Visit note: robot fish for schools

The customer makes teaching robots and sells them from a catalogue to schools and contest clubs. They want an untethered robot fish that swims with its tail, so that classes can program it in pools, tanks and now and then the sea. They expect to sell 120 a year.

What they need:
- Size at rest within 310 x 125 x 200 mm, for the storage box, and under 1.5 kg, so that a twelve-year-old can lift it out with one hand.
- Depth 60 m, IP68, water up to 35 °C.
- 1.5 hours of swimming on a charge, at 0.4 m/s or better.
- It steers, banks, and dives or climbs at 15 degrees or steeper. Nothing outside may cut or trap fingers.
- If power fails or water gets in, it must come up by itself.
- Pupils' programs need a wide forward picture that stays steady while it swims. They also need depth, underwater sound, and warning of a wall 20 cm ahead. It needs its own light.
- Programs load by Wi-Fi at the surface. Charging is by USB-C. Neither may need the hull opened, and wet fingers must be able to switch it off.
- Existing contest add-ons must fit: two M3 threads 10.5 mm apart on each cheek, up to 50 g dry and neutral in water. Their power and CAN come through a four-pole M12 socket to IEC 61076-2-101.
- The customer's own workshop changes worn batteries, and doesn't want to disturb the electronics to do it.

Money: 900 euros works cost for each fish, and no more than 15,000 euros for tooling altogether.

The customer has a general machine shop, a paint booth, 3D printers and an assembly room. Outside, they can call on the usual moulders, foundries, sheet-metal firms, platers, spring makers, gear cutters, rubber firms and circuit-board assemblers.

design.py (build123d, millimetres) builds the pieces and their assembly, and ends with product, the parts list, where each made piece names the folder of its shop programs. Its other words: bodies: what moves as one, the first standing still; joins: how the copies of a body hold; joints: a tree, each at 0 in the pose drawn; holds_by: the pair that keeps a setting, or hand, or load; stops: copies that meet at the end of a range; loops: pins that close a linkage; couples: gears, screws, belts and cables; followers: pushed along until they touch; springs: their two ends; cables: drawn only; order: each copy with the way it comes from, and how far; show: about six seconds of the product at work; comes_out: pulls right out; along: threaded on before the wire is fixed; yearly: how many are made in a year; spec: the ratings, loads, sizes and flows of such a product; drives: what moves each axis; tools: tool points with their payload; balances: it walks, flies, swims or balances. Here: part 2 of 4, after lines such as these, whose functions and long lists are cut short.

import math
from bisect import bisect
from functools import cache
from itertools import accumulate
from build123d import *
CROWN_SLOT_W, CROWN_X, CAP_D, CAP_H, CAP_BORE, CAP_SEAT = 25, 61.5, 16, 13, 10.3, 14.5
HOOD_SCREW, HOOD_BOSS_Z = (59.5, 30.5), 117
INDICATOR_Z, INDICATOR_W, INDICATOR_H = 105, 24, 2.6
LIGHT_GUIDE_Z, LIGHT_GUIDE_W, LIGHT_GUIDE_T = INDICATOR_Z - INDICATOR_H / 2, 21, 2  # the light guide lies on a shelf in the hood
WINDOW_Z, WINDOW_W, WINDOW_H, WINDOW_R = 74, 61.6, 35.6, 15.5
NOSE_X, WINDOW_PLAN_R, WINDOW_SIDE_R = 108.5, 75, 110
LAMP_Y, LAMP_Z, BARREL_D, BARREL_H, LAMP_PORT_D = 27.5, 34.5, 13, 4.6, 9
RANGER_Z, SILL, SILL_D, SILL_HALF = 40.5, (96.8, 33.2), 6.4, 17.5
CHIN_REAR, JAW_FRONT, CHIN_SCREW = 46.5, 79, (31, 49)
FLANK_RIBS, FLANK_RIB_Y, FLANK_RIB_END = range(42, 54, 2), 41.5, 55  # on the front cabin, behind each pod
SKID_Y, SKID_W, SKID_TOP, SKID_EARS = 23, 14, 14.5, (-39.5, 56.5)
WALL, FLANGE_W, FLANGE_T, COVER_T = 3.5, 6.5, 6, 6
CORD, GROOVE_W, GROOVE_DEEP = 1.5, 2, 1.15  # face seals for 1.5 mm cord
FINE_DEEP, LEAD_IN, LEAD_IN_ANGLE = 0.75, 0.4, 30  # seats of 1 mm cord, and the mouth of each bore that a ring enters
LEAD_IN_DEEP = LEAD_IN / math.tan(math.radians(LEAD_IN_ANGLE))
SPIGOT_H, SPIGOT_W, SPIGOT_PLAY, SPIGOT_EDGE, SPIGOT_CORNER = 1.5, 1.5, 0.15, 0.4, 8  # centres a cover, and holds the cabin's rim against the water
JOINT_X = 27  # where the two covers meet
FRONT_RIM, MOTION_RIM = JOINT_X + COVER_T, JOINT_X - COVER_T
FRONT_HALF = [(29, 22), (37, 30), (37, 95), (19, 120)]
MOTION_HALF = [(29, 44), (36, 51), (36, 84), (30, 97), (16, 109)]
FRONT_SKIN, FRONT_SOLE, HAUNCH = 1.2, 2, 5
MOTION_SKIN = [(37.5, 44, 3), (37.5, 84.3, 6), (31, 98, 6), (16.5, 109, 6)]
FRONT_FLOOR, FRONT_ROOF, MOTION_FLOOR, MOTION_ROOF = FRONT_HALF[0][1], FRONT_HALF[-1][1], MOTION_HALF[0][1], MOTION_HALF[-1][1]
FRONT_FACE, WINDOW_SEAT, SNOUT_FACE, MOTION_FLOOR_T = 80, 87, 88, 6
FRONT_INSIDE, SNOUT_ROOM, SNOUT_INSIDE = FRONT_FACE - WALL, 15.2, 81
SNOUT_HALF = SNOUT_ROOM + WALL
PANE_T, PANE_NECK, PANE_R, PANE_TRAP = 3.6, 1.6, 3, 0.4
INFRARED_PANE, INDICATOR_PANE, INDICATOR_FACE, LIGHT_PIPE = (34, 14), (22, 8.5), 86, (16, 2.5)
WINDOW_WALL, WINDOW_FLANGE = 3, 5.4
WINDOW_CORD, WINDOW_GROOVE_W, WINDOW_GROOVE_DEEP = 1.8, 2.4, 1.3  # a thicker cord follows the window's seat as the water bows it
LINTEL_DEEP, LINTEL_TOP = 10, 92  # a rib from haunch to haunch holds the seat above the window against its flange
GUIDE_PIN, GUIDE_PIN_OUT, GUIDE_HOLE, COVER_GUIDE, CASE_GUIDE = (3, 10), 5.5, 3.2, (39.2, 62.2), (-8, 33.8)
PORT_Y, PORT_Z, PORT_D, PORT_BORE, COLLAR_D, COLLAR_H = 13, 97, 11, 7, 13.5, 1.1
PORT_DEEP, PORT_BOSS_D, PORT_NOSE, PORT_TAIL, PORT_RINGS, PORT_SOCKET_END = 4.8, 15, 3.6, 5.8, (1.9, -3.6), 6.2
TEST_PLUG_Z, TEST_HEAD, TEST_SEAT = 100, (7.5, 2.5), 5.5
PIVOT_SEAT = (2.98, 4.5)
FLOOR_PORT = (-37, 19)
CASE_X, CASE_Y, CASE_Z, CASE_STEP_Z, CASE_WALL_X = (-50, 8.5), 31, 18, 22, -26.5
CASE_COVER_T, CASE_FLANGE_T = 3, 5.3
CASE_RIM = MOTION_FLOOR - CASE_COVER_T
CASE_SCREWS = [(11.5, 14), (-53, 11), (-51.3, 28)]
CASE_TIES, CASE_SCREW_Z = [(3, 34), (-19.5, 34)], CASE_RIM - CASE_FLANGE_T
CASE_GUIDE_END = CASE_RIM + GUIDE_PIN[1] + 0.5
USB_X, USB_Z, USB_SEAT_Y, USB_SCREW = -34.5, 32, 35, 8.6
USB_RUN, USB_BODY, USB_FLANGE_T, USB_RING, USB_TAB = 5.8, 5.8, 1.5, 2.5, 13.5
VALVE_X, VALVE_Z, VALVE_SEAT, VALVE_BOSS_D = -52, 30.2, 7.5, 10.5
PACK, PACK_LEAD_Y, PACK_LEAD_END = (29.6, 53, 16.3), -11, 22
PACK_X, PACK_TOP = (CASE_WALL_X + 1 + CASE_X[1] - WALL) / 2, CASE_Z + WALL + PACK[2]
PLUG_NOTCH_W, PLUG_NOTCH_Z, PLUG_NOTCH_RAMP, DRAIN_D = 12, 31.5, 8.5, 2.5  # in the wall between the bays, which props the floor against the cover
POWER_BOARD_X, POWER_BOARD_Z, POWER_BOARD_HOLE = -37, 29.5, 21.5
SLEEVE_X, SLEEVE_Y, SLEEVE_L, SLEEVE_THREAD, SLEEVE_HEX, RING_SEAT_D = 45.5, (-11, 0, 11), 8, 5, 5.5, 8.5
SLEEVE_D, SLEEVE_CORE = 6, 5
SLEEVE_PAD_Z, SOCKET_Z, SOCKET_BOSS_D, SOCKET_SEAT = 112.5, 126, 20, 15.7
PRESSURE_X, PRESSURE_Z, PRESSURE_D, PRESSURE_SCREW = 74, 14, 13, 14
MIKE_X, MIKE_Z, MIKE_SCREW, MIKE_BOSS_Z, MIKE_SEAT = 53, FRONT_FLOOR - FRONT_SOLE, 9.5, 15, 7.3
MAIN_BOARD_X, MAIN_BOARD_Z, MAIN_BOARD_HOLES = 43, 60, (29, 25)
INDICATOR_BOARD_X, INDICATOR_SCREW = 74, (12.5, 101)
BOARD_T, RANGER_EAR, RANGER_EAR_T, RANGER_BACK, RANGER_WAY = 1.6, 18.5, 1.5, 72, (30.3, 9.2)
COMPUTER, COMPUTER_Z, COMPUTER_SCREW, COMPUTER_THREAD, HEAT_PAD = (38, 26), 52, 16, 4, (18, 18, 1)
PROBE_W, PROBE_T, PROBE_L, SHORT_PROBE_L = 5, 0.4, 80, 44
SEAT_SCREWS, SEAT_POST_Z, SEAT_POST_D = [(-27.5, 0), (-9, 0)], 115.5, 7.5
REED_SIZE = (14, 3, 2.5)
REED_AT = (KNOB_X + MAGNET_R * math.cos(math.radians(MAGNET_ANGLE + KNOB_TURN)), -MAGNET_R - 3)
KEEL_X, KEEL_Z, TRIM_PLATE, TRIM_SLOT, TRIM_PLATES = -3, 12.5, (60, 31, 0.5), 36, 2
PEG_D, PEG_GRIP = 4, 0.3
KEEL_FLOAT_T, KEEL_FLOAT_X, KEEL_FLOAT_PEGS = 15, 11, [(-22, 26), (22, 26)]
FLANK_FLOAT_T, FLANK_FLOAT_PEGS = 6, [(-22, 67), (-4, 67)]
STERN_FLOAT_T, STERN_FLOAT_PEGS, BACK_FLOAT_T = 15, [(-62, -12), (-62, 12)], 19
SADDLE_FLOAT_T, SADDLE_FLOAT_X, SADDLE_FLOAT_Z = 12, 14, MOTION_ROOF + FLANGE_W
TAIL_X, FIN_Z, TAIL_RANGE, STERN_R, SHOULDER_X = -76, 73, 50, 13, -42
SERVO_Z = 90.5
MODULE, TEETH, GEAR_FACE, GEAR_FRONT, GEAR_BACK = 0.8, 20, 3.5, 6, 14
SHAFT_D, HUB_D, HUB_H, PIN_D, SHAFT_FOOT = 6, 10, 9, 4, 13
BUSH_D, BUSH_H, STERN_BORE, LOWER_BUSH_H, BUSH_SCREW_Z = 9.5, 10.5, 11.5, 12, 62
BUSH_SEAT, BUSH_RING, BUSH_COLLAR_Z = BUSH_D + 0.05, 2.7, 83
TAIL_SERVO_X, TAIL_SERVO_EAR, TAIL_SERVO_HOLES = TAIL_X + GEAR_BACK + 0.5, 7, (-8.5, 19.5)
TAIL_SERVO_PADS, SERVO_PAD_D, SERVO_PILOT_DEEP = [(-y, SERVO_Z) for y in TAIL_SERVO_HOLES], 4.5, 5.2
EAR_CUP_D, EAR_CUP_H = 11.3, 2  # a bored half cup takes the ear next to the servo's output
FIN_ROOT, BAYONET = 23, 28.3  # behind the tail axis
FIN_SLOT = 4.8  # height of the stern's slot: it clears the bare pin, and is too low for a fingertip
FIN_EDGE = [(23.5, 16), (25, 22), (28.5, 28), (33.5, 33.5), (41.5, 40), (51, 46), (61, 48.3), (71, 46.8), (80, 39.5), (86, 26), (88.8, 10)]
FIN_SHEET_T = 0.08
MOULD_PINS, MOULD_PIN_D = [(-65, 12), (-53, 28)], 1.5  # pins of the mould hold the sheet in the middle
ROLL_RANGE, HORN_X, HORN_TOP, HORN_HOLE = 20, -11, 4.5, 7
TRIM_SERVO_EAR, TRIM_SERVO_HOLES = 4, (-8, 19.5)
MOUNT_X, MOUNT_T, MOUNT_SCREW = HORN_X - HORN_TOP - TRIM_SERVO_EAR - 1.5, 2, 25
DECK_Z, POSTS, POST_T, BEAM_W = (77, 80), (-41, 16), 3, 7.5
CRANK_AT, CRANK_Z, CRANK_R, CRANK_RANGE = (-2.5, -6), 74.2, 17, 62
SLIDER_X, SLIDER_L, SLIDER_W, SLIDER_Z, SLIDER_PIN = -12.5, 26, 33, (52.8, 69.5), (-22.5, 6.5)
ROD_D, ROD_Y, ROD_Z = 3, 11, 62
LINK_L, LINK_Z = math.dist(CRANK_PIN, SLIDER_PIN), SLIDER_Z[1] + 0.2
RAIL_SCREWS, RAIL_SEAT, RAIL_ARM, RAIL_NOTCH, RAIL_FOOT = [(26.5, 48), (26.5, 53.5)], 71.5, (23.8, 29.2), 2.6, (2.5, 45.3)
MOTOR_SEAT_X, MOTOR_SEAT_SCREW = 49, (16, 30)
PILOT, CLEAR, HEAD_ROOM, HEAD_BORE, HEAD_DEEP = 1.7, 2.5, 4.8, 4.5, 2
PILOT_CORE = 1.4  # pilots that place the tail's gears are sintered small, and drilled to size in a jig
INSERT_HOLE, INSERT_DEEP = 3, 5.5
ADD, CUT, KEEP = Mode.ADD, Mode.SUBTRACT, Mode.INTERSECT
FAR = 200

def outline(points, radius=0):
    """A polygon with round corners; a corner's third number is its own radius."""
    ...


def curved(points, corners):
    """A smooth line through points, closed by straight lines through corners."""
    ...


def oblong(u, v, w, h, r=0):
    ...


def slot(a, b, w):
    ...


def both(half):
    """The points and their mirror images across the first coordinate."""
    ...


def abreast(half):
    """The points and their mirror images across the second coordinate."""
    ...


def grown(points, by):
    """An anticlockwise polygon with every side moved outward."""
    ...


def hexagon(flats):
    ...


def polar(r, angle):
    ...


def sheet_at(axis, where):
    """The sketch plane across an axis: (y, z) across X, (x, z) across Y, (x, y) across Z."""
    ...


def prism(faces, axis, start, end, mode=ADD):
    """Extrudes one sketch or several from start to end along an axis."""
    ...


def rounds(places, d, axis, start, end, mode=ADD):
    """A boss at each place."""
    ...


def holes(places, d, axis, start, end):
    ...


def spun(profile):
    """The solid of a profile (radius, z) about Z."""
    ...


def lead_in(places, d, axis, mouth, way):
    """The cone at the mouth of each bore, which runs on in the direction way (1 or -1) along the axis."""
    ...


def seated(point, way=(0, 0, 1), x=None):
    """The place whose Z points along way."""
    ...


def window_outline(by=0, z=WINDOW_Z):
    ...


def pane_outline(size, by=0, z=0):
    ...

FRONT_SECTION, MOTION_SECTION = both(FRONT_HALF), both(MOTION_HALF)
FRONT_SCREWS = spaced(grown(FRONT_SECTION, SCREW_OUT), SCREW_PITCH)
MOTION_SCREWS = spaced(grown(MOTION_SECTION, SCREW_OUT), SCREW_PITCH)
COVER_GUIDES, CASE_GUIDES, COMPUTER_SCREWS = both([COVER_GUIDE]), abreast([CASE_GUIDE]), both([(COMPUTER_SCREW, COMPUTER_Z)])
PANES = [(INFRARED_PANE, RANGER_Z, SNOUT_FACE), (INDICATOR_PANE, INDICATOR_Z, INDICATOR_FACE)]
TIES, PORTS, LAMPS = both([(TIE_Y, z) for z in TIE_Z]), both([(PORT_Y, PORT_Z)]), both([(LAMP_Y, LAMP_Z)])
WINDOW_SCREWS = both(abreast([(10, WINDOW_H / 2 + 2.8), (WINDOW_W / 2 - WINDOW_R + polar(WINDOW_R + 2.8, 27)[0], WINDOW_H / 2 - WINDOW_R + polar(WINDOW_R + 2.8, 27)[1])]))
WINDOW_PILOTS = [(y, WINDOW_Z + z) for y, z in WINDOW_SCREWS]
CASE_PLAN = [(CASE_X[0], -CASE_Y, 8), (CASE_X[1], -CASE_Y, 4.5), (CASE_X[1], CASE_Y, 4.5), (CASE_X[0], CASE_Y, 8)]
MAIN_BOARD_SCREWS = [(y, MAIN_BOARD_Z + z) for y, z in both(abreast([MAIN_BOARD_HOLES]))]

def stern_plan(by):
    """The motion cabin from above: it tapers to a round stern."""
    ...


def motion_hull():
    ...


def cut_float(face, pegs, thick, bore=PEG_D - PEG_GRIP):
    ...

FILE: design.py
@cache
def make_keel_float():
    return cut_float(outline(both([(33.5, 17.5), (35.5, 23), (41, 30.5), (41, 35.2), (17.5, 35.2), (16, 33.5), (12, 33.5), (10.5, 35.2)]), 1), KEEL_FLOAT_PEGS, KEEL_FLOAT_T)


@cache
def make_flank_float():
    return cut_float(outline([(-30, 58), (-22, 46), (-12, 35), (12, 35), (12, 55), (7, 58), (4, 70), (-5, 83), (-15, 93), (-22, 93), (-30, 83)], 2), FLANK_FLOAT_PEGS, FLANK_FLOAT_T)


@cache
def make_stern_float():
    return cut_float(outline(abreast([(-56.6, 32), (-64, 27.3), (-71, 21), (-76, 12), (-77.5, 5)]), 1), STERN_FLOAT_PEGS, STERN_FLOAT_T)


@cache
def make_back_float():
    """The switch seat holds its tongue down, and the seat's front post goes through it."""
    return cut_float(outline(abreast([(SADDLE_FLOAT_X, 27.5), (10, 27.5), (-2, 14.5), (-2, 11.7), (-31, 11.7), (-31, 4.2), (-23.3, 4.2)]), 1), SEAT_SCREWS[1:], BACK_FLOAT_T, SEAT_POST_D + 0.3)


@cache
def make_saddle_float():
    """Bonded to the back float's front; it lies on the motion cabin's flange, under the hood."""
    with BuildPart() as block:
        prism(outline(abreast([(JOINT_X - 0.4, 28.5), (SADDLE_FLOAT_X, 28.5)]), 1), "Z", 0, SADDLE_FLOAT_T)
    return block.part


@cache
def make_trim_plate():
    length, width, thick = TRIM_PLATE
    with BuildPart() as plate:
        prism(oblong(0, 0, length, width, 4), "Z", 0, thick)
        prism(slot((-TRIM_SLOT / 2, 0), (TRIM_SLOT / 2, 0), 3.4), "Z", 0, thick, CUT)
    return plate.part


# ================================================================ cabins
def flange(section):
    return outline(grown(section, FLANGE_W), 6)


def seal_line(section, by=0):
    """The middle of a cabin's wall, where its ring lies."""
    return outline(grown(section, by - WALL / 2), 6 - WALL / 2 + by)


def seal_groove(section):
    return (seal_line(section, GROOVE_W / 2) - seal_line(section, -GROOVE_W / 2)).face()


def front_room(by=0, corner=6 - WALL):
    return outline(grown(FRONT_SECTION, by - WALL), corner + by)


def motion_room(by=0, corner=6 - WALL):
    """Inside the motion cabin's wall, with a haunch to each side of its thicker floor."""
    floor, walls = MOTION_FLOOR + MOTION_FLOOR_T, grown(MOTION_SECTION, -WALL)[2:len(MOTION_HALF)]
    side = walls[0][0]
    return outline(grown(both([(side - HAUNCH, floor, max(6, corner)), (side, floor + HAUNCH + 1, max(6, corner)), *((*p, corner) for p in walls)]), by))


def case_line(by):
    return outline(grown(CASE_PLAN, by))


WINDOW_SEAL = -0.9  # the ring's place, inward from the window's wall
WINDOW_GROOVE = (window_outline(WINDOW_SEAL + WINDOW_GROOVE_W / 2) - window_outline(WINDOW_SEAL - WINDOW_GROOVE_W / 2)).face()


@cache
def make_front_cabin():
    profile = [(FRONT_RIM - 10, 0), (FRONT_FACE, 0), (FRONT_FACE, 112.5), (74, FRONT_ROOF + 0.5), (FRONT_RIM - 10, FRONT_ROOF + 0.5)]
    with BuildPart() as room:
        prism(front_room(), "X", 0, FAR)
        prism(outline(grown(profile, -WALL)), "Y", -FAR, FAR, KEEP)
        prism(outline(both([(SNOUT_ROOM, FRONT_FLOOR + WALL), (SNOUT_ROOM, 47.5)]), 0.5), "X", FRONT_INSIDE, SNOUT_INSIDE)
        rounds(both([(RANGER_EAR, RANGER_Z)]), 6, "X", RANGER_BACK + RANGER_EAR_T, FAR, CUT)
        prism([oblong(y, 49.5, 12, 14) for y in (28.5, -28.5)], "X", RAIL_SEAT, FAR, CUT)
        rounds(MAIN_BOARD_SCREWS, 6, "X", MAIN_BOARD_X, MAIN_BOARD_X + 9, CUT)
        prism([oblong(math.copysign(32, y), z, 6, 4) for y, z in MAIN_BOARD_SCREWS], "X", MAIN_BOARD_X, MAIN_BOARD_X + 9, CUT)
        prism([oblong(y, z - 2, 6.5, 10.5, 3) for y, z in both([MOTOR_SEAT_SCREW])], "X", MOTOR_SEAT_X, MOTOR_SEAT_X + 9, CUT)
        rounds(both([INDICATOR_SCREW]), 5, "X", INDICATOR_BOARD_X, FAR, CUT)
        prism(slot((SLEEVE_X, SLEEVE_Y[0]), (SLEEVE_X, SLEEVE_Y[-1]), 10), "Z", SLEEVE_PAD_Z, FAR, CUT)
        for side in (1, -1):  # haunches from the floor and the side walls to the front
            prism(outline([(FRONT_INSIDE - 3.2, FRONT_FLOOR + WALL), (FRONT_INSIDE, FRONT_FLOOR + WALL), (FRONT_INSIDE, FRONT_FLOOR + WALL + 3.6)]), "Y", side * SNOUT_ROOM, side * FAR, CUT)
            prism(outline([(FRONT_INSIDE - 12, side * 33.6), (FRONT_INSIDE + 1, side * 33.6), (FRONT_INSIDE + 1, side * 29.8), (RAIL_SEAT, side * 29.8)]), "Z", 42.5, LINTEL_TOP, CUT)
        prism(oblong(FRONT_INSIDE, 0, 2 * LINTEL_DEEP, FAR), "Z", WINDOW_Z + WINDOW_H / 2 - WINDOW_WALL, LINTEL_TOP, CUT)
    with BuildPart() as cabin:
        prism(outline(FRONT_SECTION, 6), "X", FRONT_RIM, FAR)
        prism(outline(profile), "Y", -FAR, FAR, KEEP)
        prism(flange(FRONT_SECTION), "X", FRONT_RIM, FRONT_RIM + FLANGE_T + 1)
        prism(window_outline(WINDOW_FLANGE), "X", FRONT_FACE, WINDOW_SEAT)
        prism(outline(both([(SNOUT_HALF, FRONT_FLOOR), (SNOUT_HALF, 50.5)]), 2), "X", FRONT_FACE - 1, SNOUT_FACE)
        prism(outline(both([(SNOUT_HALF, 48), (SNOUT_HALF, 53)])), "X", FRONT_FACE - 1, WINDOW_SEAT)
        prism(oblong(0, 104.3, 32, 15.6, 3), "X", FRONT_FACE - 1, INDICATOR_FACE)
        rounds(both([(RANGER_EAR, RANGER_Z)]), 6.5, "X", FRONT_FACE, 84)
        rounds(abreast([HOOD_SCREW]), 7, "Z", 98, HOOD_BOSS_Z)
        rounds(abreast([(SKID_EARS[1], SKID_Y)]), 8, "Z", SKID_TOP, FRONT_FLOOR + 1)
        rounds(abreast([(MIKE_X, MIKE_SCREW)]), 6, "Z", MIKE_BOSS_Z, FRONT_FLOOR + 1)
        prism([slot(*abreast([(PRESSURE_X, PRESSURE_SCREW)]), 7), slot((PRESSURE_X, 1), (PRESSURE_X, -1), 21)], "Z", PRESSURE_Z, FRONT_FLOOR + 1)
        prism(outline(abreast([(62, 27), (74.5, 27), (74.5, SNOUT_HALF), (85, SNOUT_HALF)]), 1.5), "Z", FRONT_FLOOR - 4.5, FRONT_FLOOR + 1)  # doubles the floor under the snout
        prism(oblong(52, 0, 26, 52), "Z", MIKE_Z, FRONT_FLOOR + 1)
        for side in (1, -1):
            flank = FRONT_HALF[1][0]
            prism(outline([(side * (flank - 1), 30), (side * (flank + FRONT_SKIN), 34), (side * (flank + FRONT_SKIN), 90), (side * (flank - 1), 95)]), "X", FRONT_RIM + FLANGE_T, JAW_FRONT - 4.5)
            rib = outline([(FRONT_RIM + FLANGE_T, side * flank), (FLANK_RIB_END, side * flank), (CHIN_REAR, side * FLANK_RIB_Y), (FRONT_RIM + FLANGE_T, side * FLANK_RIB_Y)])
            for z in FLANK_RIBS:
                prism(rib, "Z", z - 0.5, z + 0.5)
        rounds([(CROWN_X, 0)], SOCKET_BOSS_D, "Z", FRONT_ROOF - 1, SOCKET_Z)
        add(room.part, mode=CUT)
        # front: window and its groove, lamps, infrared port, indicator
        prism(window_outline(-WINDOW_WALL), "X", FRONT_INSIDE - 1, FAR, CUT)
        prism(WINDOW_GROOVE, "X", WINDOW_SEAT - WINDOW_GROOVE_DEEP, FAR, CUT)
        holes(WINDOW_PILOTS, PILOT, "X", WINDOW_SEAT - 7.2, FAR)
        holes(LAMPS, LAMP_PORT_D, "X", FRONT_INSIDE - 1, FAR)
        lead_in(LAMPS, LAMP_PORT_D, "X", FRONT_FACE, -1)
        prism(oblong(0, RANGER_Z, *RANGER_WAY, 1.2), "X", FRONT_FACE, FAR, CUT)
        prism(oblong(0, INDICATOR_Z, LIGHT_PIPE[0] + 0.6, LIGHT_PIPE[1] + 0.6, 1), "X", FRONT_INSIDE - 1, FAR, CUT)
        for size, z, face in PANES:
            prism(pane_outline(size, 0, z), "X", face - PANE_T, face, CUT)
            add(Solid.make_loft([(sheet_at("X", x) * pane_outline(size, by, z)).outer_wire() for x, by in ((face, LEAD_IN), (face - LEAD_IN_DEEP, 0))], ruled=True), mode=CUT)
        holes(both([CHIN_SCREW]), PILOT, "X", FRONT_FACE - 6.2, FAR)
        # roof: aerial sleeves, add-on socket, hood screws
        holes([(SLEEVE_X, y) for y in SLEEVE_Y], SLEEVE_CORE, "Z", 110, FAR)  # cores of M6 threads
        holes([(SLEEVE_X, y) for y in SLEEVE_Y], RING_SEAT_D, "Z", FRONT_ROOF - FINE_DEEP, FAR)
        holes([(CROWN_X, 0)], 11, "Z", 110, FAR)  # core of an M12 x 1 thread
        holes([(CROWN_X, 0)], SOCKET_SEAT, "Z", SOCKET_Z - GROOVE_DEEP, FAR)
        holes(abreast([HOOD_SCREW]), PILOT, "Z", HOOD_BOSS_Z - 7, FAR)
        # floor: pressure unit, hydrophone, skids
        holes([(PRESSURE_X, 0)], PRESSURE_D, "Z", 0, 28)
        holes([(PRESSURE_X, 0)], 17, "Z", 0, PRESSURE_Z + 1.5)
        lead_in([(PRESSURE_X, 0)], PRESSURE_D, "Z", PRESSURE_Z + 1.5, 1)
        holes(abreast([(PRESSURE_X, PRESSURE_SCREW)]), PILOT, "Z", 0, PRESSURE_Z + 8.2)
        holes([(MIKE_X, 0)], 5.2, "Z", 0, 28)
        holes([(MIKE_X, 0)], MIKE_SEAT, "Z", 0, MIKE_Z + GROOVE_W + 0.5)
        lead_in([(MIKE_X, 0)], MIKE_SEAT, "Z", MIKE_Z, 1)
        holes(abreast([(MIKE_X, MIKE_SCREW)]), PILOT, "Z", 0, MIKE_BOSS_Z + 6.6)
        holes(abreast([(SKID_EARS[1], SKID_Y)]), INSERT_HOLE, "Z", 0, SKID_TOP + 7.2)
        # screws from behind
        holes(FRONT_SCREWS, INSERT_HOLE, "X", 0, FRONT_RIM + INSERT_DEEP)
        holes(MAIN_BOARD_SCREWS, PILOT, "X", MAIN_BOARD_X, MAIN_BOARD_X + 7)
        holes(both([MOTOR_SEAT_SCREW]), PILOT, "X", MOTOR_SEAT_X, MOTOR_SEAT_X + 7.2)
        holes(both(RAIL_SCREWS), PILOT, "X", RAIL_SEAT, RAIL_SEAT + 5.3)
        holes(both([INDICATOR_SCREW]), PILOT, "X", INDICATOR_BOARD_X, INDICATOR_BOARD_X + 6)
        holes(both([(RANGER_EAR, RANGER_Z)]), PILOT, "X", RANGER_BACK, RANGER_BACK + 7.2)
    return cabin.part


def cover(section, room, screws):
    """A cabin's cover: z = 0 is its outer face; the ring's groove and the spigot lie in the other. The cabin is tried by vacuum through its test plug."""
    with BuildPart() as plate:
        prism(flange(section), "Z", 0, COVER_T)
        prism(room(-SPIGOT_PLAY), "Z", COVER_T, COVER_T + SPIGOT_H)
        chamfer(plate.edges().group_by(Axis.Z)[-1], SPIGOT_EDGE)
        prism(room(-SPIGOT_W, SPIGOT_CORNER), "Z", COVER_T, FAR, CUT)
        prism(seal_groove(section), "Z", COVER_T - GROOVE_DEEP, COVER_T, CUT)
        holes(screws, CLEAR, "Z", 0, COVER_T)
        holes(screws, HEAD_BORE, "Z", 0, HEAD_DEEP)
        for d, deep in (TEST_HEAD, (TEST_SEAT, TEST_HEAD[1] + FINE_DEEP), (3, COVER_T)):  # M3
            holes([(0, TEST_PLUG_Z)], d, "Z", 0, deep)
    return plate.part


def plug_port(places, face, way):
    """Takes a port tube's tail and collar; way leads from the face into the wall."""
    holes(places, PORT_D, "Z", face, face + way * COVER_T)
    holes(places, COLLAR_D, "Z", face, face + way * COLLAR_H)
    lead_in(places, PORT_D, "Z", face + way * COLLAR_H, way)


def socket_port(places, face, through):
    """Takes the socket insert on its shoulder, and the nose of the other cabin's port tube."""
    holes(places, PORT_D, "Z", face, face + PORT_DEEP)
    holes(places, PORT_BORE, "Z", face, face + through)
    lead_in(places, PORT_D, "Z", face, 1)


# The rear cover's pockets leave a rib from each side for the computer's screws, and a floor between them for its heat pad.
POCKET_DEEP, RIB_W = 3.5, 7
REAR_POCKETS = [outline(both([(26.5, 27.5), (31.5, 32.5), (31.5, COMPUTER_Z - RIB_W / 2)]), 7), outline(both([(31.5, COMPUTER_Z + RIB_W / 2), (31.5, 88.5)]), 7),
                oblong(0, COMPUTER_Z, 2 * COMPUTER_SCREW - RIB_W, 30, 7)]
MOTION_POCKET = outline(both([(26, 52), (30.5, 57.5), (30.5, 86.5)]), 6)
# The motion cover's flange is thinned, but for the lands under the tie screws.
MOTION_LAND = outline(both([(29, 43.7, 6), (36.3, 51, 3), (36.3, 54.3, 2.1), (44, 54.3), (44, 81.8), (36.3, 81.8, 2.2), (36.3, 84.3, 0.5), (30.3, 97.2, 6), (16, 109.3, 6)]))


@cache
def make_rear_cover():
    """The widest flat wall under pressure. It leads the computer's heat into the water, and being wet is kept off the circuit's ground."""
    with BuildPart() as plate:
        add(cover(FRONT_SECTION, front_room, FRONT_SCREWS))
        for pocket in REAR_POCKETS:
            prism(pocket, "Z", COVER_T - POCKET_DEEP, COVER_T, CUT)
        holes(COMPUTER_SCREWS, 2, "Z", COVER_T - COMPUTER_THREAD, COVER_T)  # M2, blind
        holes(COMPUTER_SCREWS, 1.6, "Z", COVER_T - COMPUTER_THREAD - 0.7, COVER_T)
        socket_port(PORTS, 0, COVER_T)
        holes(COVER_GUIDES, GUIDE_HOLE, "Z", 0, COVER_T)
        lead_in(COVER_GUIDES, GUIDE_HOLE, "Z", 0, 1)
        holes(TIES, 2, "Z", 0, COVER_T)  # M2
    return plate.part


@cache
def make_motion_cover():
    with BuildPart() as plate:
        add(cover(MOTION_SECTION, motion_room, MOTION_SCREWS))
        prism(MOTION_POCKET, "Z", COVER_T - POCKET_DEEP, COVER_T, CUT)
        prism((oblong(0, 0, 2 * FAR, 2 * FAR) - MOTION_LAND).face(), "Z", 0, HEAD_DEEP, CUT)
        plug_port(PORTS, 0, 1)
        holes(TIES, CLEAR, "Z", 0, COVER_T)
        holes(COVER_GUIDES, PIVOT_SEAT[0], "Z", 0, COVER_T)
        holes([(0, SERVO_Z)], PIVOT_SEAT[0], "Z", COVER_T - PIVOT_SEAT[1], COVER_T)  # pivot of the trim bracket
    return plate.part


@cache
def make_motion_cabin():
    top, notch = FIN_Z + HUB_H / 2, TAIL_RANGE + 3
    servo_seat, ear_y = TAIL_SERVO_X + TAIL_SERVO_EAR, TAIL_SERVO_PADS[0][0]
    floor, ceiling, flank = MOTION_FLOOR + MOTION_FLOOR_T, MOTION_ROOF - WALL, MOTION_SKIN[0][0]
    with BuildPart() as room:
        add(Solid.make_loft([(sheet_at("Z", z) * stern_plan(by)).outer_wire() for z, by in ((floor - 1, -WALL - HAUNCH), (floor + HAUNCH - 1, -WALL), (FAR, -WALL))], ruled=True))
        prism(motion_room(), "X", -FAR, MOTION_RIM, KEEP)
        rounds([FLOOR_PORT], PORT_BOSS_D, "Z", 0, floor + 2, CUT)
        prism(outline([(-FAR, 0), (TAIL_X + 9.5, 0), (TAIL_X + 9.5, 81), (TAIL_X + 3, 81), (TAIL_X + 3, top + BUSH_H), (-FAR, top + BUSH_H)]), "Y", -FAR, FAR, CUT)
        add(Pos(TAIL_X, 0) * spun([(0, 80), (7.6, 80), (7.6, 81), (5.6, BUSH_COLLAR_Z), (0, BUSH_COLLAR_Z)]), mode=CUT)
        # a cradle that centres the shaft's gear while the shaft comes up, and the reed's nest
        prism((oblong(TAIL_X - 8, 0, 14, 15) - slot((TAIL_X, 0), (0, 0), 11.8)).face(), "Z", SERVO_Z + 10.7, FAR, CUT)
        prism(oblong(REED_AT[0] - 1, REED_AT[1], REED_SIZE[0], REED_SIZE[1] + 2.8), "Z", ceiling - REED_SIZE[2], FAR, CUT)
        prism(oblong(*REED_AT, REED_SIZE[0], REED_SIZE[1] + 0.3), "Z", ceiling - REED_SIZE[2], ceiling)
        prism([oblong(-y + math.copysign(9, -y), SERVO_Z, 22.6, 7) for y in TAIL_SERVO_HOLES], "X", TAIL_SERVO_X - 0.4, servo_seat - 0.5, CUT)
        rounds(TAIL_SERVO_PADS, SERVO_PAD_D, "X", servo_seat - 0.5, servo_seat, CUT)
        prism(oblong(ear_y + 10, SERVO_Z, 20, EAR_CUP_D + 3.7), "X", servo_seat - 3, servo_seat + EAR_CUP_H, CUT)
        rounds(TAIL_SERVO_PADS[:1], EAR_CUP_D, "X", servo_seat, servo_seat + EAR_CUP_H)
        prism([slot((y, SERVO_Z), (y * 1.5, SERVO_Z), 5.2) for y in (MOUNT_SCREW, -MOUNT_SCREW)], "X", MOUNT_X - MOUNT_T - 10, MOUNT_X - MOUNT_T, CUT)
    with BuildPart() as cabin:
        add(motion_hull())
        prism(flange(MOTION_SECTION), "X", MOTION_RIM - FLANGE_T, MOTION_RIM)
        for side in (1, -1):
            prism(oblong(side * 31.6, 96, 3, 1.4), "X", -40, 12)
            rounds(FLANK_FLOAT_PEGS, PEG_D, "Y", side * (flank - 1), side * (MOTION_HALF[1][0] + FLANGE_W))
        rounds(STERN_FLOAT_PEGS, PEG_D, "Z", MOTION_FLOOR - FLANGE_W, MOTION_FLOOR + 1)
        rounds(SEAT_SCREWS, SEAT_POST_D, "Z", MOTION_ROOF - 1, SEAT_POST_Z)
        add(room.part, mode=CUT)
        # stern: the shaft goes in from below, and the bare fin pin swings in the notch
        holes([(TAIL_X, 0)], BUSH_SEAT, "Z", 0, top + BUSH_H + 1)
        holes([(TAIL_X, 0)], STERN_BORE, "Z", 0, top + 1)
        lead_in([(TAIL_X, 0)], BUSH_SEAT, "Z", top + 1, 1)
        sector = [(TAIL_X + x, y) for x, y in [(0, 0), *(polar(25, 180 + a) for a in (-notch, 0, notch))]]
        prism([outline(sector), slot(sector[0], sector[1], FIN_SLOT), slot(sector[0], sector[-1], FIN_SLOT)], "Z", FIN_Z - FIN_SLOT / 2, FIN_Z + FIN_SLOT / 2, CUT)
        holes([(0, BUSH_SCREW_Z)], PILOT_CORE, "X", -FAR, TAIL_X)
        holes([(0, BUSH_SCREW_Z)], HEAD_ROOM, "X", -FAR, TAIL_X - STERN_R + 2.5)
        holes(TAIL_SERVO_PADS, PILOT_CORE, "X", servo_seat - SERVO_PILOT_DEEP, servo_seat)
        holes(both([(MOUNT_SCREW, SERVO_Z)]), PILOT, "X", MOUNT_X - 10.2, MOUNT_X)
        socket_port([FLOOR_PORT], MOTION_FLOOR, MOTION_FLOOR_T + 3)
        holes(abreast(CASE_TIES), INSERT_HOLE, "Z", 0, MOTION_FLOOR + INSERT_DEEP)
        holes(CASE_GUIDES, GUIDE_HOLE, "Z", 0, CASE_GUIDE_END)
        lead_in(CASE_GUIDES, GUIDE_HOLE, "Z", MOTION_FLOOR, 1)
        holes(SEAT_SCREWS, PILOT, "Z", SEAT_POST_Z - 6.2, FAR)
        holes(MOTION_SCREWS, INSERT_HOLE, "X", MOTION_RIM - INSERT_DEEP + 0.5, FAR)
        holes(TIES, CLEAR, "X", MOTION_RIM - FLANGE_T, FAR)
    return cabin.part


CASE_FLANGE = outline(grown([(x, y, r + 2 * (x < 0)) for x, y, r in CASE_PLAN], 6))
USB_SCREWS = [(USB_X + k * USB_SCREW, USB_Z) for k in (1, -1)]
CASE_GROOVE = (case_line(GROOVE_W / 2 - WALL / 2) - case_line(-GROOVE_W / 2 - WALL / 2)).face()


def usb_outline(high, x=0, z=0):
    return slot((x - USB_RUN / 2, z), (x + USB_RUN / 2, z), high)

@cache
def make_battery_case():
    """The pack lies across the front bay, with a fifth of its height free to swell; the power board lies in the shallower rear one."""
    notch = (PACK_LEAD_Y - PLUG_NOTCH_W / 2, PACK_LEAD_Y + PLUG_NOTCH_W / 2)
    ramp_end = notch[1] + PLUG_NOTCH_RAMP
    with BuildPart() as case:
        prism(case_line(0), "Z", CASE_Z, CASE_RIM)
        prism(outline([(-FAR, 0), (CASE_WALL_X - 1, 0), (CASE_WALL_X - 1, CASE_Z), (CASE_WALL_X - 5, CASE_STEP_Z), (CASE_X[0] + 3, CASE_STEP_Z), (CASE_X[0] - 1, CASE_STEP_Z + 4), (-FAR, CASE_STEP_Z + 4)]), "Y", -FAR, FAR, CUT)
        prism(outline(both([(CASE_Y - 3, CASE_Z), (CASE_Y + 1, CASE_Z + 4), (CASE_Y + 1, FAR)])), "X", -FAR, FAR, KEEP)
        for side in (1, -1):
            prism(outline([(side * (CASE_Y - 3.5), CASE_STEP_Z - 1), (side * (CASE_Y + 1), CASE_STEP_Z - 1), (side * (CASE_Y + 1), CASE_STEP_Z + 4.5)]), "X", -FAR, CASE_WALL_X - 3, CUT)
            split(bisect_by=Plane((-47, side * 28.5, CASE_STEP_Z + 2.6), z_dir=(0.45, -0.55 * side, 0.7)), keep=Keep.TOP)
        prism(CASE_FLANGE, "Z", CASE_SCREW_Z, CASE_RIM)
        prism(slot(*USB_SCREWS, 8), "Y", CASE_Y - WALL, USB_SEAT_Y)
        rounds([(0, VALVE_Z)], VALVE_BOSS_D, "X", VALVE_X, CASE_X[0] + 2)
        rounds(KEEL_FLOAT_PEGS, PEG_D + 3, "X", CASE_X[1] - 1, KEEL_FLOAT_X)
        rounds(KEEL_FLOAT_PEGS, PEG_D, "X", KEEL_FLOAT_X, KEEL_FLOAT_X + 8)
        prism(case_line(-WALL) & oblong(CASE_WALL_X + 1 + 50, 0, 100, 100), "Z", CASE_Z + WALL, FAR, CUT)
        prism(case_line(-WALL) & oblong(CASE_WALL_X - 1 - 50, 0, 100, 100), "Z", CASE_STEP_Z + WALL, FAR, CUT)
        # the pack's plug goes in through a notch, its lead climbs a ramp, and water from either bay reaches the probe
        prism(outline([(notch[0], FAR), (notch[0], PLUG_NOTCH_Z, 2), (notch[1], PLUG_NOTCH_Z, 4), (ramp_end, PACK_TOP - 0.5, 3), (ramp_end, FAR)]), "X", CASE_WALL_X - 1, CASE_WALL_X + 1, CUT)
        holes(both([(SHORT_PROBE_L / 2 - 2, CASE_STEP_Z + WALL + DRAIN_D / 2 + 0.1)]), DRAIN_D, "X", CASE_WALL_X - 1, CASE_WALL_X + 1)
        prism([oblong(x, y, 1.5, 2) for x, y in abreast([(-18, PACK[1] / 2 + 1.5), (-2, PACK[1] / 2 + 1.5)])], "Z", CASE_Z + WALL, CASE_RIM - 3)
        board_screws = abreast([(POWER_BOARD_X, POWER_BOARD_HOLE)])
        rounds(board_screws, 5, "Z", CASE_STEP_Z + 1, POWER_BOARD_Z)
        holes(board_screws, PILOT, "Z", POWER_BOARD_Z - 5.5, FAR)
        mouth = USB_BODY + 0.1
        prism(usb_outline(mouth, USB_X, USB_Z), "Y", CASE_Y - WALL - 0.5, USB_SEAT_Y, CUT)
        add(Solid.make_loft([(sheet_at("Y", USB_SEAT_Y - y) * usb_outline(high, USB_X, USB_Z)).outer_wire() for y, high in ((0, mouth + 2 * LEAD_IN), (LEAD_IN_DEEP, mouth))], ruled=True), mode=CUT)
        prism(slot(*USB_SCREWS, 8), "Y", USB_SEAT_Y, FAR, CUT)
        holes(USB_SCREWS, PILOT, "Y", USB_SEAT_Y - 5.3, USB_SEAT_Y)
        holes([(0, VALVE_Z)], 4.2, "X", VALVE_X, CASE_X[0] + WALL)  # core of an M5 thread
        holes([(0, VALVE_Z)], VALVE_SEAT, "X", VALVE_X, VALVE_X + FINE_DEEP)
        holes(abreast(CASE_SCREWS + CASE_TIES), CLEAR, "Z", CASE_SCREW_Z, FAR)
    return case.part


@cache
def make_battery_cover():
    with BuildPart() as plate:
        prism(CASE_FLANGE, "Z", 0, CASE_COVER_T)
        rounds([FLOOR_PORT], PORT_BOSS_D, "Z", CASE_COVER_T - COVER_T, 0)
        prism(CASE_GROOVE, "Z", 0, GROOVE_DEEP, CUT)
        holes(abreast(CASE_SCREWS), 2, "Z", 0, CASE_COVER_T)  # M2
        holes(abreast(CASE_TIES), CLEAR, "Z", 0, CASE_COVER_T)
        holes(CASE_GUIDES, PIVOT_SEAT[0], "Z", 0, CASE_COVER_T)
        plug_port([FLOOR_PORT], CASE_COVER_T, -1)
    return plate.part


@cache
def make_port_tube():
    """Shell of the plug between two cabins, with a ring in each wall. z = 0 is their joint; the pin insert is potted in its tail."""
    r, bore, collar = PORT_D / 2 - 0.05, PORT_BORE / 2, (-0.1, -COLLAR_H)
    nose, tail = ([(r, z + 0.7), (4.75, z + 0.7), (4.75, z - 0.7), (r, z - 0.7)] for z in PORT_RINGS)
    with BuildPart() as tube:
        add(spun([(bore, PORT_NOSE - 0.3), (bore + 0.3, PORT_NOSE), (r - 0.3, PORT_NOSE), (r, PORT_NOSE - 0.5), *nose, (r, collar[0]), (6.4, collar[0]), (6.4, collar[1]), (r, collar[1]),
                  *tail, (r, 0.5 - PORT_TAIL), (r - 0.3, -PORT_TAIL), (bore + 0.3, -PORT_TAIL), (bore, 0.3 - PORT_TAIL)]))
    return tube.part


@cache
def make_window():
    """x = 0 is the flange's seat, and the pane is curved both ways."""
    def dome(wall):
        plan_r, side_r, tip = WINDOW_PLAN_R - wall, WINDOW_SIDE_R - wall, NOSE_X - WINDOW_SEAT - wall
        sag = side_r - math.sqrt(side_r ** 2 - 25 ** 2)
        arc = Edge.make_three_point_arc((tip - sag, 0, -25), (tip, 0, 0), (tip - sag, 0, 25))
        corners = [arc @ 1, (tip - 40, 0, 25), (tip - 40, 0, -25), arc @ 0]
        axis = Axis((tip - plan_r, 0, 0), (0, 0, 1))
        return Solid.revolve(Face(Wire([arc, *(Edge.make_line(a, b) for a, b in zip(corners, corners[1:]))])).rotate(axis, -60), 120, axis)

    def cup(wall, draft):
        ends = [(sheet_at("X", x) * window_outline(-wall - x * math.tan(math.radians(draft)), 0)).outer_wire() for x in (-1 if wall else 0, 25)]
        with BuildPart() as solid:
            add(Solid.make_loft(ends, ruled=True))
            add(dome(wall), mode=KEEP)
            fillet(solid.faces().sort_by(Axis.X)[-1].edges(), 1 if wall else 2)
        return solid.part

    with BuildPart() as window:
        add(cup(0, 1))
        add(Solid.make_loft([(sheet_at("X", x) * window_outline(WINDOW_FLANGE - 0.04 * x, 0)).outer_wire() for x in (0, 3)], ruled=True))
        fillet(window.faces().filter_by(Plane.YZ).sort_by(Axis.X)[-1].inner_wires()[0].edges(), 0.6)
        add(cup(WINDOW_WALL, 1), mode=CUT)
        holes(WINDOW_SCREWS, 2.4, "X", 0, 3)
    return window.part


LENS_D, LENS_SEAT, LAMP_POCKET, LAMP_SEAT, LEAD_BORE = 9.6, BARREL_H - 1, 8.2, 0.6, 3
LEAD_ROOM, LAMP_LEAD = (5.8, -1.5), 2.3  # the leads pass through the lamp's base, and meet under it


@cache
def make_lamp_barrel():
    """z = 0 lies on the cabin's face; its wet head cools the lamp."""
    r, head_r, lens_r = LAMP_PORT_D / 2 - 0.05, BARREL_D / 2, LENS_D / 2 + 0.05
    with BuildPart() as barrel:
        add(spun([(LEAD_BORE / 2, -4.5), (r - 0.3, -4.5), (r, -4), (r, -2.4), (3.75, -2.4), (3.75, -1), (r, -1), (r, 0), (head_r, 0), (head_r, BARREL_H),
                  (lens_r, BARREL_H), (lens_r, LENS_SEAT), (LAMP_POCKET / 2, LENS_SEAT), (LAMP_POCKET / 2, LAMP_SEAT),
                  (LEAD_ROOM[0] / 2, LAMP_SEAT), (LEAD_ROOM[0] / 2, LEAD_ROOM[1]), (LEAD_BORE / 2, LEAD_ROOM[1])]))
    return barrel.part


@cache
def make_lamp_lens():
    with BuildPart() as lens:
        with BuildSketch(Plane.XZ) as half:
            with BuildLine():
                Polyline((0, 2.8), (0, 0), (LENS_D / 2, 0), (LENS_D / 2, 1))
                RadiusArc((LENS_D / 2, 1), (0, 2.8), -7.3)
            make_face()
        revolve(half.sketch, Axis.Z)
    return lens.part


INFRARED_HOLLOW = oblong(0, 0, 28.8, 8.3, 1.3)


def pane_plug(size):
    """z = 0 lies on the pocket's ledge."""
    prism(pane_outline(size, -FINE_DEEP), "Z", 0, PANE_NECK)
    prism(pane_outline(size, -0.05), "Z", PANE_NECK, PANE_T)


@cache
def make_infrared_cover():
    """The rangefinder's hoods reach into its neck, and the chin shuts it in."""
    with BuildPart() as pane:
        pane_plug(INFRARED_PANE)
        prism(INFRARED_HOLLOW, "Z", 0, PANE_NECK, CUT)
    return pane.part


LIGHT_PIPE_PLAN, LIGHT_PIPE_L = oblong(0, 0, *LIGHT_PIPE, 1), INDICATOR_FACE - PANE_T - FRONT_INSIDE


@cache
def make_indicator_window():
    """Its tongue reaches through the wall to the indicator's lamps, and the light guide shuts it in."""
    with BuildPart() as pane:
        pane_plug(INDICATOR_PANE)
        prism(LIGHT_PIPE_PLAN, "Z", -LIGHT_PIPE_L, 0)
    return pane.part


@cache
def make_light_guide():
    """Carries the indicator's light through the water to the forehead slot; it belongs to the hood, and stands clear of the cabin."""
    with BuildPart() as guide:
        prism(outline(abreast([(101.3, 5, 20), (100.3, LIGHT_GUIDE_W / 2, 1), (INDICATOR_FACE + PANE_TRAP, LIGHT_GUIDE_W / 2)])), "Z", 0, LIGHT_GUIDE_T)
    return guide.part


SLEEVE_NECK, SLEEVE_RELIEF, SLEEVE_BORE = (2, 5), 4.7, 3  # the bore lets the lead's U.FL plug through


def antenna_sleeve_blank():
    (flange, top), end, r, relief = SLEEVE_NECK, SLEEVE_THREAD - SLEEVE_L, SLEEVE_D / 2, SLEEVE_RELIEF / 2
    return spun([(SLEEVE_BORE / 2, -SLEEVE_L), (relief, -SLEEVE_L), (r, r - relief - SLEEVE_L), (r, end), (relief, end), (relief, -FINE_DEEP), (r, -FINE_DEEP), (r, 0),
                 (5.2, 0), (5.2, flange), (3.3, flange), (3.3, top), (SLEEVE_BORE / 2, top)])


@cache
def make_antenna_sleeve():
    """M6 below the flange, driven by its hexagon; then the aerial lead is fed through, plug first, and potted in the bore."""
    with BuildPart() as sleeve:
        add(antenna_sleeve_blank())
        prism((oblong(0, 0, 12, 12) - hexagon(SLEEVE_HEX)).face(), "Z", *SLEEVE_NECK, CUT)
    return sleeve.part


SENSOR_Z, CAP_TOP = 7.5, 24  # floor and mouth of the pressure cap's bore
RETAINER_D, DISC_T, DISC_BORE = 9.1, 0.9, 4.8
SENSOR_BORE, SENSOR_BORE_DEEP, SENSOR_WAIST = 3.4, 2.8, -1.9  # TE MS5837: a 1.8 x 0.8 ring on the waist of its cap


@cache
def make_pressure_cap():
    r = PRESSURE_D / 2
    with BuildPart() as cap:
        add(spun([(0.75, 2.3), (r - 0.6, 2.3), (r, 2.9), (r, PRESSURE_Z), (8.2, PRESSURE_Z), (8.2, PRESSURE_Z + 1.5), (r - 0.05, PRESSURE_Z + 1.5), (r - 0.05, 19), (5.75, 19), (5.75, 20.4),
                  (r - 0.05, 20.4), (r - 0.05, CAP_TOP - 0.7), (r - 0.4, CAP_TOP), (4.8, CAP_TOP), (4.5, CAP_TOP - 0.3), (4.5, SENSOR_Z), (SENSOR_BORE / 2 + 0.2, SENSOR_Z),
                  (SENSOR_BORE / 2, SENSOR_Z - 0.35), (SENSOR_BORE / 2, SENSOR_Z - SENSOR_BORE_DEEP), (0.75, SENSOR_Z - SENSOR_BORE_DEEP)]))
    return cap.part


@cache
def make_backing_disc():
    with BuildPart() as disc:
        add(spun([(DISC_BORE / 2, 0), (4.4, 0), (4.4, DISC_T), (DISC_BORE / 2, DISC_T)]))
    return disc.part


@cache
def make_sensor_retainer():
    """Knurled outside; it holds the sensor against the water's push."""
    with BuildPart() as ring:
        add(spun([(3, 0), (4.2, 0), (RETAINER_D / 2, 0.6), (RETAINER_D / 2, 6), (3, 6)]))
    return ring.part


@cache
def make_sensor_clamp():
    screws = abreast([(0, PRESSURE_SCREW)])
    with BuildPart() as clamp:
        prism(slot(*screws, 7), "Z", 0, 2)
        rounds([(0, 0)], 20, "Z", 0, 2)
        holes([(0, 0)], PRESSURE_D + 0.4, "Z", 0, 2)
        holes(screws, CLEAR, "Z", 0, 2)
    return clamp.part


@cache
def make_microphone_holder():
    screws = abreast([(0, MIKE_SCREW)])
    with BuildPart() as holder:
        prism(slot(*screws, 6), "Z", -3.5, 0)
        rounds([(0, 0)], 13, "Z", -3.5, 0)
        holes([(0, 0)], 10.4, "Z", -2, 0)
        holes([(0, 0)], 7, "Z", -3.5, 0)
        holes(screws, CLEAR, "Z", -3.5, 0)
    return holder.part


# ================================================================ tail but for the fin
SEAL_Z = (5.3, 8.2)  # the two rings in the seal bush
JOURNAL_R, HUB_HALF, SHAFT_FLAT = SHAFT_D / 2 - 0.02, HUB_H / 2 - 0.1, (2, 4.3)
PIN_FOOT = 3.5  # the fin pin stands on the floor of its blind hole, so far ahead of the tail axis
# The shaft's gear lies on a shoulder at its mounting distance, and is locked before the servo comes in; the mesh needs no setting.
GEAR_SEAT, SHAFT_END = SERVO_Z + GEAR_FRONT - FIN_Z, SERVO_Z + GEAR_BACK - FIN_Z - 0.2
BUSH_SCREW_AT = BUSH_SCREW_Z - FIN_Z + HUB_H / 2


def tail_shaft_blank():
    r, relief = JOURNAL_R, [(2.3, GEAR_SEAT), (2.3, GEAR_SEAT + 1), (2.49, GEAR_SEAT + 1)]
    return spun([(0, -SHAFT_FOOT), (r - 0.4, -SHAFT_FOOT), (r, 0.4 - SHAFT_FOOT), (r, -HUB_HALF), (HUB_D / 2, -HUB_HALF), (HUB_D / 2, HUB_HALF), (r, HUB_HALF),
                 (r, GEAR_SEAT - 0.6), (r - 0.15, GEAR_SEAT), *relief, (2.49, SHAFT_END - 0.6), (1.9, SHAFT_END), (0, SHAFT_END)])


@cache
def make_tail_shaft():
    """z = 0 is the fin pin's axis."""
    with BuildPart() as shaft:
        add(tail_shaft_blank())
        prism(oblong(SHAFT_FLAT[0] + 2, 0, 4, 8), "Z", SHAFT_END - SHAFT_FLAT[1], SHAFT_END, CUT)  # flat for the gear's set screw
        holes([(0, 0)], PIN_D, "X", -HUB_D, PIN_FOOT)
        holes([(0, 0)], 3, "Z", -SHAFT_FOOT, 0)  # M3
    return shaft.part


@cache
def make_seal_bush():
    """Upper bearing of the tail shaft; grease lies between its two rings, and a third seals it to the hull."""
    r = SHAFT_D / 2
    grooves = [p for z in SEAL_Z[::-1] for p in ((r, z + 0.7), (3.8, z + 0.7), (3.8, z - 0.7), (r, z - 0.7))]
    outer = [(BUSH_D / 2, BUSH_RING - 0.7), (4, BUSH_RING - 0.7), (4, BUSH_RING + 0.7), (BUSH_D / 2, BUSH_RING + 0.7)]
    with BuildPart() as bush:
        add(spun([(r + 0.5, 0), (5.6, 0), (5.6, 1), (BUSH_D / 2, 1), *outer, (BUSH_D / 2, BUSH_H - 0.4), (BUSH_D / 2 - 0.4, BUSH_H), (r + 0.4, BUSH_H), (r, BUSH_H - 0.4), *grooves, (r, 0.5)]))
    return bush.part


def lower_bush_blank():
    r, bore = STERN_BORE / 2 - 0.05, SHAFT_D / 2 + 0.05
    return spun([(bore, -LOWER_BUSH_H), (r, -LOWER_BUSH_H), (r, -0.5), (r - 0.5, 0), (bore + 0.3, 0), (bore, -0.3)])


@cache
def make_lower_bush():
    with BuildPart() as bush:
        add(lower_bush_blank())
        holes([(0, BUSH_SCREW_AT)], 2.3, "X", -STERN_BORE, 0)
    return bush.part


SPRING_D, SPRING_WIRE, SPRING_L, FIN_SLEEVE_L = 6, 0.6, 7.5, 7.8
PIN_COLLAR, PIN_FLAT, DOWEL_D, DOWEL_L = STERN_R + 1, (1.6, 4), 1.5, 8  # the collar swings just behind the stern


def fin_pin_blank():
    r, collar = PIN_D / 2 - 0.01, SPRING_D / 2
    return spun([(0, -PIN_FOOT), (r - 0.3, -PIN_FOOT), (r, 0.3 - PIN_FOOT), (r, PIN_COLLAR - 0.6), (collar, PIN_COLLAR - 0.6), (collar, PIN_COLLAR), (r, PIN_COLLAR), (r, 31.4), (r - 0.4, 32), (0, 32)])


@cache
def make_fin_pin():
    """Along z from the tail axis; the cross dowel near its tip is the bayonet's boss."""
    with BuildPart() as pin:
        add(fin_pin_blank())
        prism(oblong(-PIN_FLAT[0] - 1, 0, 2, 6), "Z", -PIN_FLAT[1] / 2, PIN_FLAT[1] / 2, CUT)  # flat for the set screw
        holes([(0, BAYONET)], DOWEL_D, "Y", -PIN_D, PIN_D)
    return pin.part


@cache
def make_fin_sleeve():
    """Covers the spring, and presses the fin's seat back until the dowel lies in its notch."""
    with BuildPart() as sleeve:
        add(spun([(0, -FIN_SLEEVE_L), (4.2, -FIN_SLEEVE_L), (4.2, -0.4), (3.8, 0), (0, 0)]))
        holes([(0, 0)], PIN_D + 0.1, "Z", -FIN_SLEEVE_L, 0)
        holes([(0, 0)], SPRING_D + 0.5, "Z", -FIN_SLEEVE_L, -1.5)
    return sleeve.part


@cache
def make_fin_spring():
    with BuildPart() as spring:
        rounds([(0, 0)], SPRING_D, "Z", 0, SPRING_L)
        holes([(0, 0)], SPRING_D - 2 * SPRING_WIRE, "Z", 0, SPRING_L)
    return spring.part


SEAT_END, SHEET_PEGS, SEAT_BORE_END = -36, [(-40, 4), (-40, -4)], -34.3
NOTCH_W, NOTCH_DEEP, SEAT_W = DOWEL_D + 0.3, 1.4, 12
SEAT_SECTION, ENTRY_SLOT = oblong(0, 0, SEAT_W, 15, 4), oblong(0, 0, DOWEL_D + 0.5, DOWEL_L + 0.5)


@cache
def make_fin_seat():
    """The fin's rigid root, about the tail axis. The dowel goes in by the upright slot, and turns through two quadrants until it stops
    over a square notch; the fin can't turn again unless it is pushed in."""
    floor, r = DOWEL_D / 2 - BAYONET, DOWEL_L / 2 + 0.25
    ledge, notch = floor - NOTCH_DEEP, oblong(0, 0, 2 * r, NOTCH_W)
    back = ledge - DOWEL_D - 0.5
    quadrant = Face(Wire([Edge.make_three_point_arc((r, 0), polar(r, -45), (0, -r)), Edge.make_line((0, -r), (0, 0)), Edge.make_line((0, 0), (r, 0))]))
    with BuildPart() as seat:
        prism(SEAT_SECTION, "X", SEAT_END, -FIN_ROOT)
        prism(outline(abreast([(0, SEAT_W), (back - 0.5, SEAT_W), (back - 0.5, SEAT_W / 2), (SEAT_END, 3.2)])), "Z", -FAR, FAR, KEEP)
        prism(oblong(-40, 0, 9, 14, 0), "Y", FIN_SHEET_T / 2, 1.4)
        rounds(SHEET_PEGS, 2.4, "Y", -1.2, 1)
        holes([(0, 0)], PIN_D + 0.2, "X", SEAT_BORE_END, 0)
        prism(ENTRY_SLOT, "X", back, 0, CUT)
        prism([quadrant.rotate(Axis.Z, turn) for turn in (0, 180)], "X", back, ledge, CUT)
        prism(notch, "X", back, floor, CUT)
    return seat.part


@cache
def make_fin_sheet():
    with BuildPart() as sheet:
        prism(outline(abreast([(-70, 24, 12), (-56, 34, 10), (SEAT_END - 0.5, 15, 3)])), "Z", 0, FIN_SHEET_T)
        holes(SHEET_PEGS, 2.4, "Z", 0, 1)
        holes([(-49, 0), (-60, 0), *abreast([(-45, 16), (-58, 21)])], 6, "Z", 0, 1)  # the silicone keys through these
    return sheet.part


SHEET_PLACE = Plane.XZ.offset(-FIN_SHEET_T / 2).location


def fin_skin():
    """A fan that thins toward its edge, with a thicker step round the root."""
    edge = [(-r, z) for r, z in FIN_EDGE]
    with BuildPart() as fin:
        prism(curved(abreast(edge), []), "Y", -5, 5)
        prism(outline(abreast([(0, 2.3), (-FAR / 2, 0.6)])), "Z", -FAR, FAR, KEEP)
        with BuildPart():
            with BuildSketch(Plane.XZ) as step:
                with Locations((edge[0][0], 0)):
                    Ellipse(23, edge[0][1] - 0.5)
                Rectangle(-2 * edge[0][0], FAR, mode=CUT)
            extrude(step.sketch, SEAT_W, both=True)
            prism(outline(abreast([(0, SEAT_W / 2 + 1), (-32, SEAT_W / 2 + 1, 8), (-48, 2.2)])), "Z", -FAR, FAR, KEEP)
    return fin.part


@cache
def make_tail_fin():
    with BuildPart() as fin:
        add(fin_skin())
        holes(abreast(MOULD_PINS), MOULD_PIN_D, "Y", -FAR, FAR)
        holes([(0, 0)], DOWEL_L + 1.4, "X", -BAYONET - 3, 0)
        holes([(0, 0)], PIN_D + 1, "X", SEAT_END + 1, 0)
        add([make_fin_seat(), SHEET_PLACE * make_fin_sheet()], mode=CUT)
    return fin.part


def mitre_gear():
    """Module 0.8, 20 teeth, about Z with the apex at the origin."""
    pitch_r, cone = MODULE * TEETH / 2, MODULE * TEETH / 2 * math.sqrt(2)
    base, toe = cone * math.cos(math.radians(20)), (cone - GEAR_FACE) / cone

    def half_width(r):
        involute = lambda a: math.tan(a) - a
        return r * ((math.pi * MODULE / 2 - 0.1) / (2 * cone) + involute(math.radians(20)) - involute(math.acos(min(base / r, 1))))

    flank = [(h, half_width(cone + h)) for h in (-1.4, -0.6, -0.2, 0.2, 0.5, MODULE)]
    heel = [Vector(pitch_r + h / math.sqrt(2), w, pitch_r - h / math.sqrt(2)) for h, w in abreast(flank)]
    tooth = Solid.make_loft([Wire.make_polygon(heel), Wire.make_polygon([p * toe for p in heel])], ruled=True)
    root = (pitch_r - 1.25 * MODULE / math.sqrt(2), pitch_r + 1.25 * MODULE / math.sqrt(2))
    add(spun([(0, GEAR_FRONT), (root[0] * toe, GEAR_FRONT), root, (6.4, 9.6), (5.5, 9.6), (5.5, GEAR_BACK), (0, GEAR_BACK)]))
    add([tooth.rotate(Axis.Z, 360 * k / TEETH) for k in range(TEETH)])


def spline_outline():
    """Servo spline, 5 mm, 25 teeth."""
    return outline([polar(2.5 - 0.25 * (k % 2), 7.2 * k) for k in range(50)])


@cache
def make_shaft_gear():
    with BuildPart() as gear:
        mitre_gear()
        holes([(0, 0)], 5, "Z", 0, GEAR_BACK)
        add(spun([(0, GEAR_FRONT), (2.6, GEAR_FRONT), (2.5, GEAR_FRONT + 0.1), (0, GEAR_FRONT + 0.1)]), mode=CUT)
        holes([(0, GEAR_BACK - 2.2)], 3, "X", 0, 6)  # M3
    return gear.part


@cache
def make_servo_gear():
    with BuildPart() as gear:
        mitre_gear()
        prism(spline_outline(), "Z", GEAR_BACK - 3.5, GEAR_BACK, CUT)
        holes([(0, 0)], 2.2, "Z", 0, GEAR_BACK)
        holes([(0, 0)], 4.4, "Z", 0, GEAR_FRONT + 1.5)
    return gear.part


# ================================================================ trim unit
PITCH_SERVO_Z = CRANK_Z + HORN_TOP
PITCH_SERVO_SCREWS = [(CRANK_AT[0], CRANK_AT[1] + y) for y in TRIM_SERVO_HOLES]
RODS, ROD_BORES = both([(ROD_Y, ROD_Z)]), [(ROD_Y, ROD_D + 0.1), (-ROD_Y, ROD_D + 0.3)]
CRANK_T, CRANK_PIN_D, ROD_SEAT, PIVOT_BORE = 2, 2.5, ROD_D + 0.1, 3.3
PIN_SEAT, LINK_EYES = CRANK_PIN_D - 0.03, [(0, CRANK_PIN_D + 0.1), (LINK_L, 3.3)]
SLIDER_SECTION = outline(both([(8, SLIDER_Z[0] - ROD_Z), (SLIDER_W / 2, SLIDER_Z[0] - ROD_Z + 4.5), (SLIDER_W / 2, SLIDER_Z[1] - ROD_Z)]), 1)
SLIDER_SCREW, SLIDER_THREAD = (SLIDER_PIN[1], SLIDER_Z[1] - ROD_Z, SLIDER_PIN[0] - SLIDER_X), 4.5


@cache
def make_trim_bracket():
    x, y = CRANK_AT
    post = lambda top: outline(both([(15, ROD_Z - 4, 2), (15, ROD_Z + 4, 2), (BEAM_W, DECK_Z[0] - 3, 3), (BEAM_W, DECK_Z[1]), *top]))
    with BuildPart() as bracket:
        prism(outline(abreast([(POSTS[1] + 1, BEAM_W), (10, BEAM_W), (5, 17.5, 2), (-9, 17.5, 2), (-14, BEAM_W), (POSTS[0] - 1, BEAM_W)])), "Z", *DECK_Z)
        prism(oblong(0, DECK_Z[0], 2 * BEAM_W, 3), "X", POSTS[0] - 1, HORN_X - 1.5)
        prism(post([(2.5, DECK_Z[1]), (2.5, SERVO_Z - 8, 1)]), "X", POSTS[0] - POST_T, POSTS[0])  # its top meets the tail servo in a knock
        prism(post([(4.5, SERVO_Z + 4.5, 4)]), "X", POSTS[1], POSTS[1] + POST_T)
        prism(outline(both([(BEAM_W, DECK_Z[1]), (4.5, SERVO_Z + 4.5, 4)])), "X", HORN_X, HORN_X + 2.5)
        prism([oblong(px, py + math.copysign(0.5, py), 7, 4.6) for px, py in PITCH_SERVO_SCREWS], "Z", DECK_Z[1], PITCH_SERVO_Z + TRIM_SERVO_EAR)
        prism([oblong(x, y + 5.75, 8.5, 24)], "Z", 0, FAR, CUT)
        holes(PITCH_SERVO_SCREWS, 1.3, "Z", 0, FAR)
        holes(RODS, ROD_SEAT, "X", -FAR, FAR)
        holes([(0, SERVO_Z), (0, SERVO_Z - HORN_HOLE)], 2.3, "X", HORN_X, HORN_X + 2.5)
        holes([(0, SERVO_Z)], PIVOT_BORE, "X", POSTS[1], FAR)
        add(seated((POSTS[1] + POST_T, 0, SERVO_Z), (-1, 0, 0)) * spun([(0, 0), (PIVOT_BORE / 2 + 1, 0), (0, PIVOT_BORE / 2 + 1)]), mode=CUT)  # finds the pin as the cover closes
        holes([(0, SERVO_Z - HORN_HOLE)], 4, "X", POSTS[1], FAR)  # for the driver
    return bracket.part


@cache
def make_roll_mount():
    with BuildPart() as mount:
        prism(outline(both([(20, -6.5, 1), (MOUNT_SCREW + 3.6, -3.4, 1), (MOUNT_SCREW + 3.6, 0, 1), (MOUNT_SCREW + 2, 3.4, 1), (20, 6.5, 1)])), "Z", 0, MOUNT_T)
        prism(oblong(5.75, 0, 23.9, 8.4), "Z", 0, MOUNT_T, CUT)
        holes([(y, 0) for y in TRIM_SERVO_HOLES], 2, "Z", 0, MOUNT_T)  # M2
        holes(both([(MOUNT_SCREW, 0)]), CLEAR, "Z", 0, MOUNT_T)
    return mount.part
